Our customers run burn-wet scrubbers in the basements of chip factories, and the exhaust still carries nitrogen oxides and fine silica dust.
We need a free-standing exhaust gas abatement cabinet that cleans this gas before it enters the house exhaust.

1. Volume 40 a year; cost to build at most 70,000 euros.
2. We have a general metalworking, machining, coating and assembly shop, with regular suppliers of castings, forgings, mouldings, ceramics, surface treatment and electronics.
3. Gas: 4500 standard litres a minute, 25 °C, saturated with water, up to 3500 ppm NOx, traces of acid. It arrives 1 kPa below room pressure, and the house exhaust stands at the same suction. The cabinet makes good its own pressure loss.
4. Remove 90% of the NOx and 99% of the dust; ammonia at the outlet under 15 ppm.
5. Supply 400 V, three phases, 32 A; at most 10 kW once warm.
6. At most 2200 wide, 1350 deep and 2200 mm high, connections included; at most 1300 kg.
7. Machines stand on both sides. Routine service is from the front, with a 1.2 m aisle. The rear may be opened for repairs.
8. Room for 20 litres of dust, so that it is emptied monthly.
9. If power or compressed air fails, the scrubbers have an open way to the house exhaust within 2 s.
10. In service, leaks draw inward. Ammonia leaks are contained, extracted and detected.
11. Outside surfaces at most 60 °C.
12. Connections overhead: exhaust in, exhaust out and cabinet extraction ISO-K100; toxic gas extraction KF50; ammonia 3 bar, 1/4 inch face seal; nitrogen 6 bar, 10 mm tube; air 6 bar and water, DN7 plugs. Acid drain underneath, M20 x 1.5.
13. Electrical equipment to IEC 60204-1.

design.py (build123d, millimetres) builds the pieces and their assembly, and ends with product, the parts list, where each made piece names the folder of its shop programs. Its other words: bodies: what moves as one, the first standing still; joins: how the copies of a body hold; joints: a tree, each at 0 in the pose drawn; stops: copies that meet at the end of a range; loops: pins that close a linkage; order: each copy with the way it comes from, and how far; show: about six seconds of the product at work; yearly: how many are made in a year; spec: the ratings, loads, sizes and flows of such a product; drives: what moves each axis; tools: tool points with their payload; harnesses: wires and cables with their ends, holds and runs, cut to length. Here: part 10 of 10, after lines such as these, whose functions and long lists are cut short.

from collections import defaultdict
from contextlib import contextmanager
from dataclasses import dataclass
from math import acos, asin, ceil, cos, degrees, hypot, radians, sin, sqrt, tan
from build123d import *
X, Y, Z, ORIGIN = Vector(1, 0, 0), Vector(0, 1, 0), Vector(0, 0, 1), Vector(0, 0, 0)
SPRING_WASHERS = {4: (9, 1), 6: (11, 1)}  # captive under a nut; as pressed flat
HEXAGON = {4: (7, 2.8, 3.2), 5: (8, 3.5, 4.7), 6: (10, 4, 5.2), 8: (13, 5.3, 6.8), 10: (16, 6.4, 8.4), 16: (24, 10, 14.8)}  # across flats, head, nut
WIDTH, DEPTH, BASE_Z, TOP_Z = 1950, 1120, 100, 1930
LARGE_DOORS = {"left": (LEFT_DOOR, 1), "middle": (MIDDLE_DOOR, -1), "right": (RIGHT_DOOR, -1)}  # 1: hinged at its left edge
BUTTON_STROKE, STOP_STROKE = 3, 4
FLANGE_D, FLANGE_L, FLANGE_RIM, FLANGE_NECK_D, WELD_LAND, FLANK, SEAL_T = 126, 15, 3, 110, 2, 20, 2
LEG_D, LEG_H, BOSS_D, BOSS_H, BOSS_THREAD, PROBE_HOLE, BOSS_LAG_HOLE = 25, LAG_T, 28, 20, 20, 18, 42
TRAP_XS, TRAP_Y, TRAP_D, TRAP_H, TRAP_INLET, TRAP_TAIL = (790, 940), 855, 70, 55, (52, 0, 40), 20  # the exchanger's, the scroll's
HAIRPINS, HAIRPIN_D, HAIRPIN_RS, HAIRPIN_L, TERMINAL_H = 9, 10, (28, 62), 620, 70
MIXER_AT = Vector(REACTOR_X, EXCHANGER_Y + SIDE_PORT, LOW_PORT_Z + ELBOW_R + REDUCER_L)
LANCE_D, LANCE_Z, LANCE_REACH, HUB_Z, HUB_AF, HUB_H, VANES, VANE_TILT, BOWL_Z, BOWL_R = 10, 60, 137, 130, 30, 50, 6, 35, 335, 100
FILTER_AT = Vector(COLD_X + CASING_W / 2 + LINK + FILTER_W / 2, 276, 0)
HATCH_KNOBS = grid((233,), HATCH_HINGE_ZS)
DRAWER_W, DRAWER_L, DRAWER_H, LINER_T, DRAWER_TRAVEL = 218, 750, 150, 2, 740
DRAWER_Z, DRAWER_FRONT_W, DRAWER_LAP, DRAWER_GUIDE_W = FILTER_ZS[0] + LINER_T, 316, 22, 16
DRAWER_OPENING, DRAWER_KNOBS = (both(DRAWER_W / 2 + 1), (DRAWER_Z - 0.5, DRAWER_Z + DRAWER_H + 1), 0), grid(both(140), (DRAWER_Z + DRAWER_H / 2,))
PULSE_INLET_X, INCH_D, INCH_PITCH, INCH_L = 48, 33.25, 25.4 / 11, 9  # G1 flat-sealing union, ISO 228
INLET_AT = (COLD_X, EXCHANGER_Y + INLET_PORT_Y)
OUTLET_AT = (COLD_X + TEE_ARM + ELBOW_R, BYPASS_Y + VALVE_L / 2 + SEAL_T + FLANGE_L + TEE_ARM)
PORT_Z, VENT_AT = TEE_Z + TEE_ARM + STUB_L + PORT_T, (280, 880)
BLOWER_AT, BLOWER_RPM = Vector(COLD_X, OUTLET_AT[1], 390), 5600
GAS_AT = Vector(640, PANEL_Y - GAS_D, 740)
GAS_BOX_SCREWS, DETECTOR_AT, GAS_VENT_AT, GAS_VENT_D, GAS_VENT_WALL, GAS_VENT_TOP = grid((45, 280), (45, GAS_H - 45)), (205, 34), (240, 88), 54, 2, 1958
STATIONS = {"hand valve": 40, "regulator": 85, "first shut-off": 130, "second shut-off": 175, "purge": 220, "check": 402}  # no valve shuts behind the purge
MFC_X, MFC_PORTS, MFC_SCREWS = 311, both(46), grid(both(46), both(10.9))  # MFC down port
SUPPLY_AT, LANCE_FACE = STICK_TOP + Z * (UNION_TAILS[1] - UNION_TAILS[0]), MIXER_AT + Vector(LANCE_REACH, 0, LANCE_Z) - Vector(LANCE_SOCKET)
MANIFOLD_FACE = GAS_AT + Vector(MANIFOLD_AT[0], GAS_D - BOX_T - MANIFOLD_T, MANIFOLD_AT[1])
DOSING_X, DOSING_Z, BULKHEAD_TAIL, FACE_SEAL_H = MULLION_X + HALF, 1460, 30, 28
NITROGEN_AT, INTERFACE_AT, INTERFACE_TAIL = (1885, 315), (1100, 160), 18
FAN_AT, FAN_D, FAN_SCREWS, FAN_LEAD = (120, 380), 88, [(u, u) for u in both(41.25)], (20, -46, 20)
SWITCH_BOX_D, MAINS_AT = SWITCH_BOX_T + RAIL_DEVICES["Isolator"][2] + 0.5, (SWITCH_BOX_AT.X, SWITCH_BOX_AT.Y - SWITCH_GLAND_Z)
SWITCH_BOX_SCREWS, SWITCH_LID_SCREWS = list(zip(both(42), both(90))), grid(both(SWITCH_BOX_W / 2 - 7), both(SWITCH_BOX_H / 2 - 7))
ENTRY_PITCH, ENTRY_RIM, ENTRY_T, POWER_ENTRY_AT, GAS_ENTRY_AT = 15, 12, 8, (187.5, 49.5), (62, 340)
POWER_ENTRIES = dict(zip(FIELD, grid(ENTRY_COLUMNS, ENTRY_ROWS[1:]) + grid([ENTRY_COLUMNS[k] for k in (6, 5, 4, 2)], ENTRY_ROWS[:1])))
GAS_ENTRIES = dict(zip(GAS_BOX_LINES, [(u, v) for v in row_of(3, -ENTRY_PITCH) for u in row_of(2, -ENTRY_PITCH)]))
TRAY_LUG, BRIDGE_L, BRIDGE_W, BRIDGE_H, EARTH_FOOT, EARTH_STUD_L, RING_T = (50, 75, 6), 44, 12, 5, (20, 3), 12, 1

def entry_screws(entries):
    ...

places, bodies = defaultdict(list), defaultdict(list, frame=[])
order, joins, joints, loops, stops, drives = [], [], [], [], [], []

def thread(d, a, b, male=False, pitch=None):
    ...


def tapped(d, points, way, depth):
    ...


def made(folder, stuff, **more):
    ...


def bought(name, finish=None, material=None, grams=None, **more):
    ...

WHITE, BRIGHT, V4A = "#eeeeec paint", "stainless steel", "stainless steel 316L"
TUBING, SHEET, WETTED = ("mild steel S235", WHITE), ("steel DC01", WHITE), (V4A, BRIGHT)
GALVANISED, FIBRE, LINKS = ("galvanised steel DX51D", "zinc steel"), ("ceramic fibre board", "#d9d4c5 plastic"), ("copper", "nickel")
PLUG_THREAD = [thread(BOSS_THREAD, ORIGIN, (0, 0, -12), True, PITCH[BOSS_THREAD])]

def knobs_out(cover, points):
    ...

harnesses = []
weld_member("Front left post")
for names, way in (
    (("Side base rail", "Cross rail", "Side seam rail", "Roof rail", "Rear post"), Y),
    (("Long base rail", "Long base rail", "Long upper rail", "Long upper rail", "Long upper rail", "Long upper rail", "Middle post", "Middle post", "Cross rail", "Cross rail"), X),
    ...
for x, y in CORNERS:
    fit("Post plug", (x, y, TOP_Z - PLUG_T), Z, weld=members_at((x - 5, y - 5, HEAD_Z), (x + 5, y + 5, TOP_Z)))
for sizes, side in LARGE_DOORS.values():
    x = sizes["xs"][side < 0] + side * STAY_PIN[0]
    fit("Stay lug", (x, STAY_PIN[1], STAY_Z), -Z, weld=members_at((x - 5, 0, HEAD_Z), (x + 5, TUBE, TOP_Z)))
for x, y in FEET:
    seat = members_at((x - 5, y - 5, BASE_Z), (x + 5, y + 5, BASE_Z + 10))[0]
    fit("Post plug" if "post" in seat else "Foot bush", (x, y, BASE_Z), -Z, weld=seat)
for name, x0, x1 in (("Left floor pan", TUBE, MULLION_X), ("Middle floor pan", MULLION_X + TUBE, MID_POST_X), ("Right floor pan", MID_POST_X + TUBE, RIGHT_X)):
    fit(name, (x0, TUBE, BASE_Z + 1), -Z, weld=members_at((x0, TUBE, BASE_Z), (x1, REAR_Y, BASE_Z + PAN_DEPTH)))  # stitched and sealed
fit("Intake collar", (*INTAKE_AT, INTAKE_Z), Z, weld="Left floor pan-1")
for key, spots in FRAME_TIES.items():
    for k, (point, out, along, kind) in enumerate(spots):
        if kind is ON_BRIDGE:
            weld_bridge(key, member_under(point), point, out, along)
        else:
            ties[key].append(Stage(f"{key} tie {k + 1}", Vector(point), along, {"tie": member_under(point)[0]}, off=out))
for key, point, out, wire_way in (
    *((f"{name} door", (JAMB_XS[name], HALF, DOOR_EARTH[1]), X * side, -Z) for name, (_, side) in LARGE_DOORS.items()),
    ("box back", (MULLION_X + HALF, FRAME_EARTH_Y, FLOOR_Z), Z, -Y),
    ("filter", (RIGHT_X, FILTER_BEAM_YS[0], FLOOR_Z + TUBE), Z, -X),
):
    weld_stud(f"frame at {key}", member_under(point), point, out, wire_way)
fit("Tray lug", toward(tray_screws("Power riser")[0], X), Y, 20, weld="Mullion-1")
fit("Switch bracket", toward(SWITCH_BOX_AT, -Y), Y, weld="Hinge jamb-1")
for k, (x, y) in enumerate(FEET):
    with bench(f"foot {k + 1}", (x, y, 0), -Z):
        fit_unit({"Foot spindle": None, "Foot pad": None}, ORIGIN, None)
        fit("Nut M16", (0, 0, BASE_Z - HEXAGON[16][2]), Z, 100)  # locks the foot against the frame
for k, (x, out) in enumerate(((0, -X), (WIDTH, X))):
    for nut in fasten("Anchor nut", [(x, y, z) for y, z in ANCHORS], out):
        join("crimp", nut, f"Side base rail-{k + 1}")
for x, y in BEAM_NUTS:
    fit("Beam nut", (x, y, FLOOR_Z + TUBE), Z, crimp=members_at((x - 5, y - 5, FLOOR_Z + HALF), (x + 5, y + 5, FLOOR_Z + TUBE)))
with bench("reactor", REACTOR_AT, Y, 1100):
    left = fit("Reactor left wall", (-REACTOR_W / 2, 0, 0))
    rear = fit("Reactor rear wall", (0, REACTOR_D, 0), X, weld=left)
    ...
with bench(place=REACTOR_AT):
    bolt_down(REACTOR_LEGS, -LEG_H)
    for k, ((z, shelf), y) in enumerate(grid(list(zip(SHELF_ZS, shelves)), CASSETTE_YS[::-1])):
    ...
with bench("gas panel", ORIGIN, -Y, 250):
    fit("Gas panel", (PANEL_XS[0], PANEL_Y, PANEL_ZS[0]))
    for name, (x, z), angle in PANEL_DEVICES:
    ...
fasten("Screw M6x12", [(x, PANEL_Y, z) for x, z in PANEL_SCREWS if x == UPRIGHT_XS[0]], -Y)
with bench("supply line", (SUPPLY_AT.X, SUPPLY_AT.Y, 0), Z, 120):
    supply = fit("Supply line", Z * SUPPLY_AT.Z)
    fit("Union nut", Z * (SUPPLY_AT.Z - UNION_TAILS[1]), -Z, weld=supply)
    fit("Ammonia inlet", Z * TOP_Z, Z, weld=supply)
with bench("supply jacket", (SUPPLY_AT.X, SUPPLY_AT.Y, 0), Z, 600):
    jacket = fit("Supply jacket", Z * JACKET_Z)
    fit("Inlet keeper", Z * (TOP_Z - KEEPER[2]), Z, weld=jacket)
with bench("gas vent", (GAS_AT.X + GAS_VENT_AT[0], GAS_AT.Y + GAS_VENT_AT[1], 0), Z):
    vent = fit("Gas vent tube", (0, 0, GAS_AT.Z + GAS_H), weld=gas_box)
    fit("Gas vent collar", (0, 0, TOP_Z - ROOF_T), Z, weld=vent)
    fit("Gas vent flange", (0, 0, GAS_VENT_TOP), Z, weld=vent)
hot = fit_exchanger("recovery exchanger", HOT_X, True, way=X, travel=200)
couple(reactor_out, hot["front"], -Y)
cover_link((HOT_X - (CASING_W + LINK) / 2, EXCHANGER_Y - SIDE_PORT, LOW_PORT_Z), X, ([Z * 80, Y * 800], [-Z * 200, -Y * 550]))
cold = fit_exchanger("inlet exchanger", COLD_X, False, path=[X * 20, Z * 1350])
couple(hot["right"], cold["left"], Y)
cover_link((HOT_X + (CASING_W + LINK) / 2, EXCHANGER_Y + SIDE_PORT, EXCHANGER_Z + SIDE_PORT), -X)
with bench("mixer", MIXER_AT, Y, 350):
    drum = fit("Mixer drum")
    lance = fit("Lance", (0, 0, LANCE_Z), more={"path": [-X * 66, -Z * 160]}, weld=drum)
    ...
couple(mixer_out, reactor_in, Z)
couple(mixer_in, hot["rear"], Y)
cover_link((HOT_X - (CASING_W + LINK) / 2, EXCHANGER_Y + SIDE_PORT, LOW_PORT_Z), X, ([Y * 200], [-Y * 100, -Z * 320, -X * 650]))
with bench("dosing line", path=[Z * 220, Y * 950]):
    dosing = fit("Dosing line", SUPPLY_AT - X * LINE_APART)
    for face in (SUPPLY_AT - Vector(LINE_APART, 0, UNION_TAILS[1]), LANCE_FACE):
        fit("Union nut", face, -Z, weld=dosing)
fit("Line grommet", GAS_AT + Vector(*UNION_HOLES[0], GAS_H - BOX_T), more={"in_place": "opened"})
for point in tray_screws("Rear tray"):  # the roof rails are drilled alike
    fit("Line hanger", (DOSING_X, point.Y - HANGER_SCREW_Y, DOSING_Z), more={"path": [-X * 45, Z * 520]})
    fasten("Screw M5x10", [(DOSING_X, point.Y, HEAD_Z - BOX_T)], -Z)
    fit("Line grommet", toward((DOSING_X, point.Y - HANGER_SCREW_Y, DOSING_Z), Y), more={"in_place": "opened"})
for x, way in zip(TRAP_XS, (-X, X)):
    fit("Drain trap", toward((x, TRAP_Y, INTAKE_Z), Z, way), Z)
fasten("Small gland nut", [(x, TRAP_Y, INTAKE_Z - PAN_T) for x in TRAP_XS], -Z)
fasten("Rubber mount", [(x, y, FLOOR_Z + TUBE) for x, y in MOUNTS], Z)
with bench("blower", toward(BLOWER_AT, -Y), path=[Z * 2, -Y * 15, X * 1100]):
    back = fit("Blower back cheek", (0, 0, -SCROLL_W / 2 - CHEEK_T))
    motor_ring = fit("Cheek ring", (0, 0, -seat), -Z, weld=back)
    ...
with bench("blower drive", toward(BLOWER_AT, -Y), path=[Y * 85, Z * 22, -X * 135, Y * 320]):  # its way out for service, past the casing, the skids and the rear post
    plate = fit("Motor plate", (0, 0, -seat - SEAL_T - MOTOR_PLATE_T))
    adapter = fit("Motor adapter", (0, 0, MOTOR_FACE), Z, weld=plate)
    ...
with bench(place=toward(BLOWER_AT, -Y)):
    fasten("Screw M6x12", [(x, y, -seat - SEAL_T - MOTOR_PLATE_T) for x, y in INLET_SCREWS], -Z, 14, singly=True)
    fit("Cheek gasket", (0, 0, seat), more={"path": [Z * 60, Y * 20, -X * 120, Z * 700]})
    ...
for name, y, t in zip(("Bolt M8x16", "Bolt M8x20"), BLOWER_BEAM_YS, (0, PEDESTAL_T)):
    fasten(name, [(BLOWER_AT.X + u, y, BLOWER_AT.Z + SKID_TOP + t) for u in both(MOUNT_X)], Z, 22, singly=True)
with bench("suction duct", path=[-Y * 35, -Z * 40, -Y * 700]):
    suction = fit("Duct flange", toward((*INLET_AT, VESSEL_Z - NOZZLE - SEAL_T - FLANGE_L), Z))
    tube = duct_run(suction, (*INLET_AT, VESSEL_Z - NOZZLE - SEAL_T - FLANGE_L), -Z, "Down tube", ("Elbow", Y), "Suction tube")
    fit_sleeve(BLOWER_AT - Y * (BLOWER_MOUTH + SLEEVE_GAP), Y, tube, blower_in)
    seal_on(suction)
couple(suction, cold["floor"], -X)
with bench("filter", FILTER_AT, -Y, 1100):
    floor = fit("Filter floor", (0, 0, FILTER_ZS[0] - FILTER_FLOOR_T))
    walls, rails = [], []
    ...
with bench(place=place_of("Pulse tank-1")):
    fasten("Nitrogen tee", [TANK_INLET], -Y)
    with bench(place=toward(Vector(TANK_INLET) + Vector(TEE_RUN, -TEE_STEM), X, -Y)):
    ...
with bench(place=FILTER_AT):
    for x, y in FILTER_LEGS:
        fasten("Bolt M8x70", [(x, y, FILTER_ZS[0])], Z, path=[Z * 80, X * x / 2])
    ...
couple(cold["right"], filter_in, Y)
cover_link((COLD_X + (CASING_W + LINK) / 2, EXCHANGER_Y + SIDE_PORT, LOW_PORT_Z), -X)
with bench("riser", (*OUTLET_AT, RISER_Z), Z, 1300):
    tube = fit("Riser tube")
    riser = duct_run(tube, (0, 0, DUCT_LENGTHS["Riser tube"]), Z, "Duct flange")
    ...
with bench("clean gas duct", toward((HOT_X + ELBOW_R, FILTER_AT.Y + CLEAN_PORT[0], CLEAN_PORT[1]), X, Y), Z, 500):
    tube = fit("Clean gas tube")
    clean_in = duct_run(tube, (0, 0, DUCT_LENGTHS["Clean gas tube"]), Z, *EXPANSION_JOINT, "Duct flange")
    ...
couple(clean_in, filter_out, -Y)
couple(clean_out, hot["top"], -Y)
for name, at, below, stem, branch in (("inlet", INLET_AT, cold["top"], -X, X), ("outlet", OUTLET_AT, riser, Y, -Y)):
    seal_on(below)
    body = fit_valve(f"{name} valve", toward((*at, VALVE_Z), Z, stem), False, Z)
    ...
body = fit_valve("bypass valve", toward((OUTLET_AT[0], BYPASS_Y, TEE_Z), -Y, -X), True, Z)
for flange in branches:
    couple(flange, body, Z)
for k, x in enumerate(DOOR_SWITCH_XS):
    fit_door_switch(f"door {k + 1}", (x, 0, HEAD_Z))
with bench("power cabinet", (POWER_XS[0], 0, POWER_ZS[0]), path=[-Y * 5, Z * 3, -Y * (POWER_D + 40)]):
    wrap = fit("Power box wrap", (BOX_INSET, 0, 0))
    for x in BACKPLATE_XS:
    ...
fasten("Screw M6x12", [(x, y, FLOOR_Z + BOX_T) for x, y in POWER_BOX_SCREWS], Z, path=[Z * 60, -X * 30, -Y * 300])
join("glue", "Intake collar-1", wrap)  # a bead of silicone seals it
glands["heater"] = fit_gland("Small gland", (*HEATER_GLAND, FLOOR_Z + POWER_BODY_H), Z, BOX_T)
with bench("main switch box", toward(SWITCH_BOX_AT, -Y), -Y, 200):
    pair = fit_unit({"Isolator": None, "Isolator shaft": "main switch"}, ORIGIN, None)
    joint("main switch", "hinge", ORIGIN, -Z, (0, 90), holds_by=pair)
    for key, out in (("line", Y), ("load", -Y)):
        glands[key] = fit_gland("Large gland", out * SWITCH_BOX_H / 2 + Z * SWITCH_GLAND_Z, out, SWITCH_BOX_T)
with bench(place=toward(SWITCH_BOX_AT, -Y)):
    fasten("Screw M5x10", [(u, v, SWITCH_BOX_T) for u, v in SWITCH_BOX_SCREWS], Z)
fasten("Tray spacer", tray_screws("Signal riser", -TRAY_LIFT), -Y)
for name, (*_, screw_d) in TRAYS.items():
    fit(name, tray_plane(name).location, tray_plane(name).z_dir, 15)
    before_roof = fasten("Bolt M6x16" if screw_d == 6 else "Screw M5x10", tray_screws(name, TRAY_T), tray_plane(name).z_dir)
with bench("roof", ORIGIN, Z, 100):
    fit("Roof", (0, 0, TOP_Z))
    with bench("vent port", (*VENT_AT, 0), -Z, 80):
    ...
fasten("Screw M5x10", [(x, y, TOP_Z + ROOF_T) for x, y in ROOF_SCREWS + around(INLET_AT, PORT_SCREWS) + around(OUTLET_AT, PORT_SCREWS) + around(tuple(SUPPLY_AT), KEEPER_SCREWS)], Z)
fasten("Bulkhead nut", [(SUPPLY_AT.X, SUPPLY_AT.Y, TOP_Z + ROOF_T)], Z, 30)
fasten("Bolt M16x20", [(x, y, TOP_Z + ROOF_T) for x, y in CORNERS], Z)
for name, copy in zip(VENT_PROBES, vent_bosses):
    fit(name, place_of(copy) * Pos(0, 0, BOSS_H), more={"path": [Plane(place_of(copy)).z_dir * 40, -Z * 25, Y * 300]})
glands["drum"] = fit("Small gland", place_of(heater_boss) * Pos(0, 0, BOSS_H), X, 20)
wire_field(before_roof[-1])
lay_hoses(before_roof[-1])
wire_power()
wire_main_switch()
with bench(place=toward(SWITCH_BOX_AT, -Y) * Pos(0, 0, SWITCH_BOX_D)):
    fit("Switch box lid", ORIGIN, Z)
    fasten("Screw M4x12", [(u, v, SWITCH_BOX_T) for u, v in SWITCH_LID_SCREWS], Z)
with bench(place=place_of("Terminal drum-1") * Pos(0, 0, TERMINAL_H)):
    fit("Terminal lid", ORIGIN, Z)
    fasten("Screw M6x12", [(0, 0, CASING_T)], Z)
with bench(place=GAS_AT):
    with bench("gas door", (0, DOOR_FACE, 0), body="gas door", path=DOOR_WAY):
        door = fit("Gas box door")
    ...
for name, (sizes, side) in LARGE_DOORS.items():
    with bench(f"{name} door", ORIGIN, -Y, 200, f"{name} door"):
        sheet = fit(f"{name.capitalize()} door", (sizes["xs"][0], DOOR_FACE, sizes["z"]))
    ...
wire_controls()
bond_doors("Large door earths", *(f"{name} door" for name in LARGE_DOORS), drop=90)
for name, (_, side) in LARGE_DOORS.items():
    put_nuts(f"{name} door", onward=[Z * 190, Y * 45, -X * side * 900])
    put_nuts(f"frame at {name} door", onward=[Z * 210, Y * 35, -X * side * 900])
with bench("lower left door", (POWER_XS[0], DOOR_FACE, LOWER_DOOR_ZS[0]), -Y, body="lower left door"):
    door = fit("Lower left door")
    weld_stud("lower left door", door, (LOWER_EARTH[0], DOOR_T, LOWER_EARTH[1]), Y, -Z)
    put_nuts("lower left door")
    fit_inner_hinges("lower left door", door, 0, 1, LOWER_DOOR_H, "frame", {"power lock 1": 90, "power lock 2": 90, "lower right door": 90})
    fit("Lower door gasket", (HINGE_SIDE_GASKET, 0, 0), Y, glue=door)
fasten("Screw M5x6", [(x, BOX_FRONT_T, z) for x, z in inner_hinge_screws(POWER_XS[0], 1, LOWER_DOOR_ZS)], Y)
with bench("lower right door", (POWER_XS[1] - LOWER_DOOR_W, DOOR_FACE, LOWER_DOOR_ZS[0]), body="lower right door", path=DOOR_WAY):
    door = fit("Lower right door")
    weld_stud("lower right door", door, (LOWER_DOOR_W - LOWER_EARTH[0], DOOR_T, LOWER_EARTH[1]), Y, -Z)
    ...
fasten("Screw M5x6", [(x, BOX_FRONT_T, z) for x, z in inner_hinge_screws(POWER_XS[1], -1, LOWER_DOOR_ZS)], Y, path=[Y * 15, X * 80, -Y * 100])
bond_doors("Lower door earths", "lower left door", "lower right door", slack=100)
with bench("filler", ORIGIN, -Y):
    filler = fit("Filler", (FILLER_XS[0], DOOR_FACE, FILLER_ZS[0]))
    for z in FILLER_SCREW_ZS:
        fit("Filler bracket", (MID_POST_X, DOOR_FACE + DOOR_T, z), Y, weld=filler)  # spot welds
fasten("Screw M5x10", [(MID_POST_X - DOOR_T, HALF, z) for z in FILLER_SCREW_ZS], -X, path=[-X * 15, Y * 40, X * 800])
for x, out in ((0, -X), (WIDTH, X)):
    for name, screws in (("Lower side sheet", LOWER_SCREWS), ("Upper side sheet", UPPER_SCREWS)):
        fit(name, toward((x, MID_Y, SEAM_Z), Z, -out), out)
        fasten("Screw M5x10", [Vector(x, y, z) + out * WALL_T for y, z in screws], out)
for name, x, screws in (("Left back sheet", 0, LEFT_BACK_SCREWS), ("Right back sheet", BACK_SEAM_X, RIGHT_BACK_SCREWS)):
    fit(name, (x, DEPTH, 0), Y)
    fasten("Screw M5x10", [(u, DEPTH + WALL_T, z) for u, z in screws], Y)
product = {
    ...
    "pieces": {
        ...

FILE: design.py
        "Valve island": bought("valve island, six 3/2 solenoid pilots 24 V 1 W", "#7d8ea3 plastic", "aluminium 6063-T6", 520),
        "Pressure transmitter": bought("differential pressure transmitter 24 V, 4-20 mA; range 10 kPa for filter and inlet, 500 Pa for the gas box", "#c9cbc8 plastic", "PC", 140),
        "Coupling plug": bought("self-sealing bulkhead coupling plug DN7, M16 x 1.5, for 8 mm hose", "#d8d8d8 steel", "stainless steel 304", 70, threads=[thread(16, ORIGIN, (0, 0, -20), True, 1.5)]),
        "Nitrogen fitting": bought("bulkhead push-in union 10 mm, M16 x 1.5", BRIGHT, "stainless steel 316", 45, threads=[thread(16, ORIGIN, (0, 0, -20), True, 1.5)]),
        "Roof nut": bought("lock nut M16 x 1.5", BRIGHT, "stainless steel 304", 9, threads=[thread(16, ORIGIN, (0, 0, 5), pitch=1.5)]),
        "Door switch": bought("inductive safety switch 24 V, door interlock", "#e0b81e plastic", "PBT-GF30", 90),
        "Switch lug": made("switch_lug", ("stainless steel 304", BRIGHT)),
        "Interface socket": bought("panel feed-through M12, 4 poles 60 V 4 A", "nickel", "brass C360", 35, threads=[thread(16, ORIGIN, -Z * INTERFACE_TAIL, True, 1.5)]),
        "Power plate": made("power_plate", GALVANISED),
        "Control plate": made("control_plate", GALVANISED),
        "Plate spacer": made("plate_spacer", TUBING),
        "Terminal rail": bought("DIN rail 35 x 7.5 x 300", "zinc steel", "galvanised steel DX51D", 100),
        "Long rail": bought("DIN rail 35 x 7.5 x 412", "zinc steel", "galvanised steel DX51D", 138),
        "Wiring duct": bought("slotted wiring duct 40 x 80 x 450", "#9a9c9e plastic", "PVC", 130),
        "Wiring duct lid": bought("wiring duct lid 40 x 450", "#9a9c9e plastic", "PVC", 45),
        "Rising duct": bought("slotted wiring duct 40 x 80 x 165", "#9a9c9e plastic", "PVC", 48),
        "Rising duct lid": bought("wiring duct lid 40 x 165", "#9a9c9e plastic", "PVC", 17),
        "Short top duct": bought("slotted wiring duct 25 x 80 x 325", "#9a9c9e plastic", "PVC", 80),
        "Short top duct lid": bought("wiring duct lid 25 x 325", "#9a9c9e plastic", "PVC", 22),
        "Long top duct": bought("slotted wiring duct 25 x 80 x 400", "#9a9c9e plastic", "PVC", 98),
        "Long top duct lid": bought("wiring duct lid 25 x 400", "#9a9c9e plastic", "PVC", 28),
        "Isolator": bought("main switch: isolating circuit breaker 4 poles 400 V 32 A with earth terminal, in an insulated enclosure, rotary handle padlockable at 0", "#c9cbc8 plastic", "PC V0", 860, threads=tapped(4, [(u, v, SWITCH_BOX_D) for u, v in SWITCH_LID_SCREWS], -Z, 12)),

        "Isolator shaft": bought("main switch: isolating circuit breaker 4 poles 400 V 32 A with earth terminal, in an insulated enclosure, rotary handle padlockable at 0", "black plastic", "PA6-GF30", 14),
        "Switch terminals": bought("double terminal blocks 5 x 10 mm2, DIN rail", "#a3a5a3 plastic", "PA6 V0", 200),
        "Heater breaker": bought("circuit breaker 3 poles B25, DIN rail", "#dcdedb plastic", "PA6 V0", 360),
        "Blower breaker": bought("circuit breaker 3 poles C10, DIN rail", "#dcdedb plastic", "PA6 V0", 360),
        "Control breaker": bought("circuit breaker 1 pole C8, DIN rail", "#dcdedb plastic", "PA6 V0", 120),
        "Contactor": bought("safety contactor 3 poles 32 A, coil 24 V 6 W, DIN rail", "#55595e plastic", "PA6 V0", 580),
        "Power terminals": bought("terminal blocks 8 x 6 mm2, earthed to the DIN rail", "#a3a5a3 plastic", "PA6 V0", 220),
        "Power supply": bought("power supply 230 V to 24 V 10 A, DIN rail", "#a9adb2 plastic", "PA6 V0", 700),
        "Controller": bought("programmable controller 24 V 12 W, DIN rail", "#474d55 plastic", "PA6 V0", 430),
        "Input module": bought("mixed module 24 V 2 W, 6 digital and 2 analogue inputs, 2 analogue outputs, DIN rail", "#474d55 plastic", "PA6 V0", 190),
        "Output module": bought("relay output module 24 V 3 W, 8 outputs of 2 A on one common, 2 floating contacts, DIN rail", "#474d55 plastic", "PA6 V0", 220),
        "Safety relay": bought("modular safety relay 24 V 5 W, DIN rail", "#e0b81e plastic", "PA6 V0", 420),
        "Temperature limiter": bought("safety temperature limiter type K, 24 V 3 W, DIN rail", "#4f7a55 plastic", "PA6 V0", 160),
        "Signal terminals": bought("terminal blocks 80 x 1.5 mm2 with plug-in bridges, the 24 V feeds protected at 2.5 A, DIN rail", "#a3a5a3 plastic", "PA6 V0", 400),
        "Door terminals": bought("terminal blocks 26 x 1.5 mm2 with plug-in bridges, DIN rail", "#a3a5a3 plastic", "PA6 V0", 160),
        "Inverter": bought("frequency inverter 2.2 kW 400 V 5.6 A with safe torque off", "#3b3f45 plastic", "PC-ABS V0", 1700),
        "Heater relay": bought("three-phase solid-state relay 400 V 30 A on heat sink", "#2c2e31 plastic", "aluminium 6063-T6", 950),
        "Sensor board": made("sensor_board", ("FR4", "green plastic")),
        "Board spacer": bought("snap-in board support 10, stud M3, for a 3.2 hole", "white plastic", "PA6 V0", 0.4, threads=[thread(3, ORIGIN, (0, 0, -5), True)]),
        "Cabinet fan": bought("fan 92 x 25 with guard, 24 V 3 W", "black plastic", "PBT-GF30 V0", 110, threads=tapped(4, FAN_SCREWS, Z, 10)),
        "Cabinet grille": bought("intake filter 92 with washable mat", "black plastic", "ABS V0", 35, threads=tapped(4, FAN_SCREWS, Z, 8)),
        "Large gland": bought("cable gland M32 x 1.5", "#b5b7b4 plastic", "PA6", 35, threads=[thread(32, ORIGIN, (0, 0, -10), True, 1.5)]),
        "Large gland nut": bought("lock nut M32 x 1.5", "#b5b7b4 plastic", "PA6", 5, threads=[thread(32, ORIGIN, (0, 0, 6), pitch=1.5)]),
        "Small gland": bought("brass cable gland M20 x 1.5 with silicone seal, 180 C", "nickel", "brass C360", 35, threads=[thread(20, ORIGIN, (0, 0, -10), True, 1.5)]),
        "Screen gland": bought("EMC cable gland M20 x 1.5", "nickel", "brass C360", 35, threads=[thread(20, ORIGIN, (0, 0, -10), True, 1.5)]),
        "Network gland": bought("cable gland M20 x 1.5 with reducing seal", "#b5b7b4 plastic", "PA6", 12, threads=[thread(20, ORIGIN, (0, 0, -10), True, 1.5)]),
        "Small gland nut": bought("lock nut M20 x 1.5", "#b5b7b4 plastic", "PA6", 2, threads=[thread(20, ORIGIN, (0, 0, 6), pitch=1.5)]),
        "Cabinet entry plate": bought("cable entry plate, 36 membrane grommets", "#7b7e80 plastic", "PA6-GF30", 125, threads=tapped(4, entry_screws(POWER_ENTRIES), Z, ENTRY_T)),
        "Gas box entry plate": bought("cable entry plate, 6 membrane grommets", "#7b7e80 plastic", "PA6-GF30", 38, threads=tapped(4, entry_screws(GAS_ENTRIES), Z, ENTRY_T)),
        "Power riser": made("power_riser", GALVANISED),
        "Signal riser": made("signal_riser", GALVANISED),
        "Cross tray": made("cross_tray", GALVANISED),
        "Rear tray": made("rear_tray", GALVANISED),
        "Tray lug": made("tray_lug", TUBING),
        "Tray spacer": bought("spacer sleeve 6.6 x 12 x 5", "zinc steel", "free-cutting steel 11SMnPb30", 3),
        "Tie bridge": bought("weld-on cable tie bridge 44 x 12", WHITE, "steel DC01", 7),
        "Earth stud": bought("weld-on earth stud M6 x 9 with foot", BRIGHT, "stainless steel 304", 10, threads=[thread(6, (0, 0, EARTH_FOOT[1]), (0, 0, EARTH_STUD_L), True)]),
        "Screw M4x8": bought("ISO7380 M4x8", BRIGHT),
        "Screw M5x6": bought("ISO7380 M5x6", BRIGHT),
        "Screw M5x10": bought("ISO7380 M5x10", BRIGHT),
        "Screw M6x12": bought("button head socket screw with collar, ISO 7380-2 M6 x 12", BRIGHT, "stainless steel 304", 5, threads=[thread(6, ORIGIN, (0, 0, -12), True)]),
        "Bolt M16x20": bought("ISO4017 M16x20", BRIGHT),
        "Nut M16": bought("ISO4032 M16", BRIGHT),
        "Screw M4x12": bought("ISO4762 M4x12", BRIGHT),
        "Screw M5x40": bought("ISO4762 M5x40", BRIGHT),
        "Bolt M6x16": bought("ISO4017 M6x16", BRIGHT),
        "Bolt M8x16": bought("ISO4017 M8x16", BRIGHT),
        "Bolt M8x20": bought("ISO4017 M8x20", BRIGHT),
        "Bolt M8x25": bought("ISO4017 M8x25", BRIGHT),
        "Bolt M8x50": bought("hexagon flange bolt DIN 6921 M8 x 50", BRIGHT, "stainless steel 304", 26, threads=[thread(8, ORIGIN, (0, 0, -50), True)]),
        "Bolt M8x70": bought("ISO4017 M8x70", BRIGHT),
        "Bolt M10x20": bought("ISO4017 M10x20", BRIGHT),
        "Nut M4": bought("hexagon nut M4 with captive conical spring washer", BRIGHT, "stainless steel 304", 1.2, threads=tapped(4, [ORIGIN], Z, SPRING_WASHERS[4][1] + HEXAGON[4][2])),
        "Nut M6": bought("hexagon nut M6 with captive conical spring washer", BRIGHT, "stainless steel 304", 3.2, threads=tapped(6, [ORIGIN], Z, SPRING_WASHERS[6][1] + HEXAGON[6][2])),
        "Nut M8": bought("ISO4032 M8", BRIGHT),
        "Lock washer": bought("wedge lock washer pair DIN 25201 M8", BRIGHT, V4A, 1.2),
        "Tank union nut": bought("pulse tank 6 litres, 8 bar, three 3/4 outlets with union nuts G1", BRIGHT, "stainless steel 304", 60, threads=[thread(INCH_D, -Z * INCH_L, Z * SEAL_T, pitch=INCH_PITCH)]),
        "Tank union gasket": bought("flat gasket 30 x 21 x 2.5, FKM", "black rubber", "rubber FKM", 2),
        "Short thermocouple": bought("thermocouple type K 6 x 100, with head, M20 x 1.5", "aluminium", V4A, 260, threads=PLUG_THREAD),
        "Drain trap": bought("float drain trap with non-return flap, 10 l/min, 150 C, for 16 mm hose, sealed bulkhead tail M20 x 1.5", BRIGHT, V4A, 560, threads=[thread(BOSS_THREAD, ORIGIN, -Z * TRAP_TAIL, True)]),
        "Level switch": bought("capacitive level switch 24 V, 150 C, with cable, M20 x 1.5", BRIGHT, V4A, 140, threads=PLUG_THREAD),
        "Pressure switch": bought("suction switch 20 to 200 Pa, contact 24 V, M20 x 1.5", "#c9cbc8 plastic", "PC", 90, threads=PLUG_THREAD),
        "Motor plate": made("motor_plate", WETTED),
        "Switch box lid": bought("lid 112 x 260 for an insulated enclosure, slotted for the handle", "#c9cbc8 plastic", "PC V0", 100),
        "Switch bracket": made("switch_bracket", TUBING),
        "Vent stub": made("vent_stub", WETTED),
    },
    "bodies": dict(bodies),
    "joins": joins,
    "joints": joints,
    "loops": loops,
    "stops": stops,
    "drives": drives,
    "tools": [{"on": "Dust drawer-1", "at": list(FILTER_AT + Vector(0, DRAWER_L / 2, DRAWER_Z + DRAWER_H / 2)), "payload_kg": 20}],
    "harnesses": harnesses,
    "order": order,
    "show": [
        {"move": {"main switch": 90, "rotary switch": 90, **{f"{name} lever": 90 for name in LARGE_DOORS}}, "seconds": 0.5},
        {"move": {"start button": BUTTON_STROKE, "power lock 1": 90, "power lock 2": 90, **{f"{name} cam": 90 for name in LARGE_DOORS}}, "seconds": 0.5},
        {"move": {"start button": 0, "blower": 720, "left door": 110, "middle door": 110, "right door": 110, "lower right door": 90}, "seconds": 1.5},
        {"move": {"blower": 2880, "lower left door": 100, "gas lock": 90, "nitrogen valve": 90}, "seconds": 1.5, "steady": True},
        {"move": {"blower": 3600, "bypass valve": 90, "inlet valve": 90, "outlet valve": 90, "gas door": 80, **knobs_out("drawer", DRAWER_KNOBS), **knobs_out("hatch", HATCH_KNOBS)}, "seconds": 1.5},
        {"move": {"ammonia valve": 90, "drawer": 450, "hatch": 95}, "seconds": 1.5},
    ],
    "spec": {
        "size": [1980, 1200, round(PORT_Z)],
        "grams": 1150000,
        "volts": 400,
        "watts": 15000,
        "rpm": BLOWER_RPM,
        "range_c": [180, 300],
        "hot": {f"Heater element-{k + 1}": 700 for k in range(HAIRPINS)},  # the heated length at full power; the cold ends stay near 120 C
        "meets": ["NO", "NO2", "NH3", "steam"],
        "wetted": ["Port flange-1", "Valve body-1", "Valve disc-1", "Exchanger plate-1", "Filter left wall-1", "Mixer drum-1", "Reactor left wall-1", "Scroll-1", "Impeller disc-1", "Gas manifold-1"],
        "loads": [{"in": "Pulse tank-1", "bar": 6}, {"in": "Gas manifold-1", "bar": 6}],
        "flows": [  # the exhaust gas stands this far below the room's pressure
            {"of": "exhaust gas", "bar": 0.06, "in": [*INLET_AT, PORT_Z - 20], "out": [*OUTLET_AT, PORT_Z - 20], "open": {"inlet valve": 0, "outlet valve": 0}, "shut": {"inlet valve": 90, "outlet valve": 90}},
            {"of": "exhaust gas", "bar": 0.01, "in": [*INLET_AT, PORT_Z - 20], "out": [*OUTLET_AT, PORT_Z - 20], "open": {"bypass valve": 90, "inlet valve": 90, "outlet valve": 90}, "shut": {"bypass valve": 0, "inlet valve": 90, "outlet valve": 90}},
            {"of": "ammonia", "bar": 3, "in": [SUPPLY_AT.X, SUPPLY_AT.Y, TOP_Z + 20], "out": list(MIXER_AT + Z * (HUB_Z + HUB_H / 2))},
        ],
        "mates": [
            *[[f"Port flange-{k + 1}", "ISO-K100 flange", [*at, PORT_Z], list(Z)] for k, at in enumerate((INLET_AT, OUTLET_AT, VENT_AT))],
            ["Gas vent flange-1", "KF50 flange", [GAS_AT.X + GAS_VENT_AT[0], GAS_AT.Y + GAS_VENT_AT[1], GAS_VENT_TOP], list(Z)],
            ["Ammonia inlet-1", "face seal 1/4 male", [SUPPLY_AT.X, SUPPLY_AT.Y, TOP_Z + FACE_SEAL_H], list(Z)],
            ["Gas manifold-1", "surface mount 1.125 base", list(MANIFOLD_FACE - Z * STATIONS["purge"]), list(-Y)],
            ["Gas manifold-1", "MFC down port base", list(MANIFOLD_FACE - Z * MFC_X), list(-Y)],
        ],
    },
}
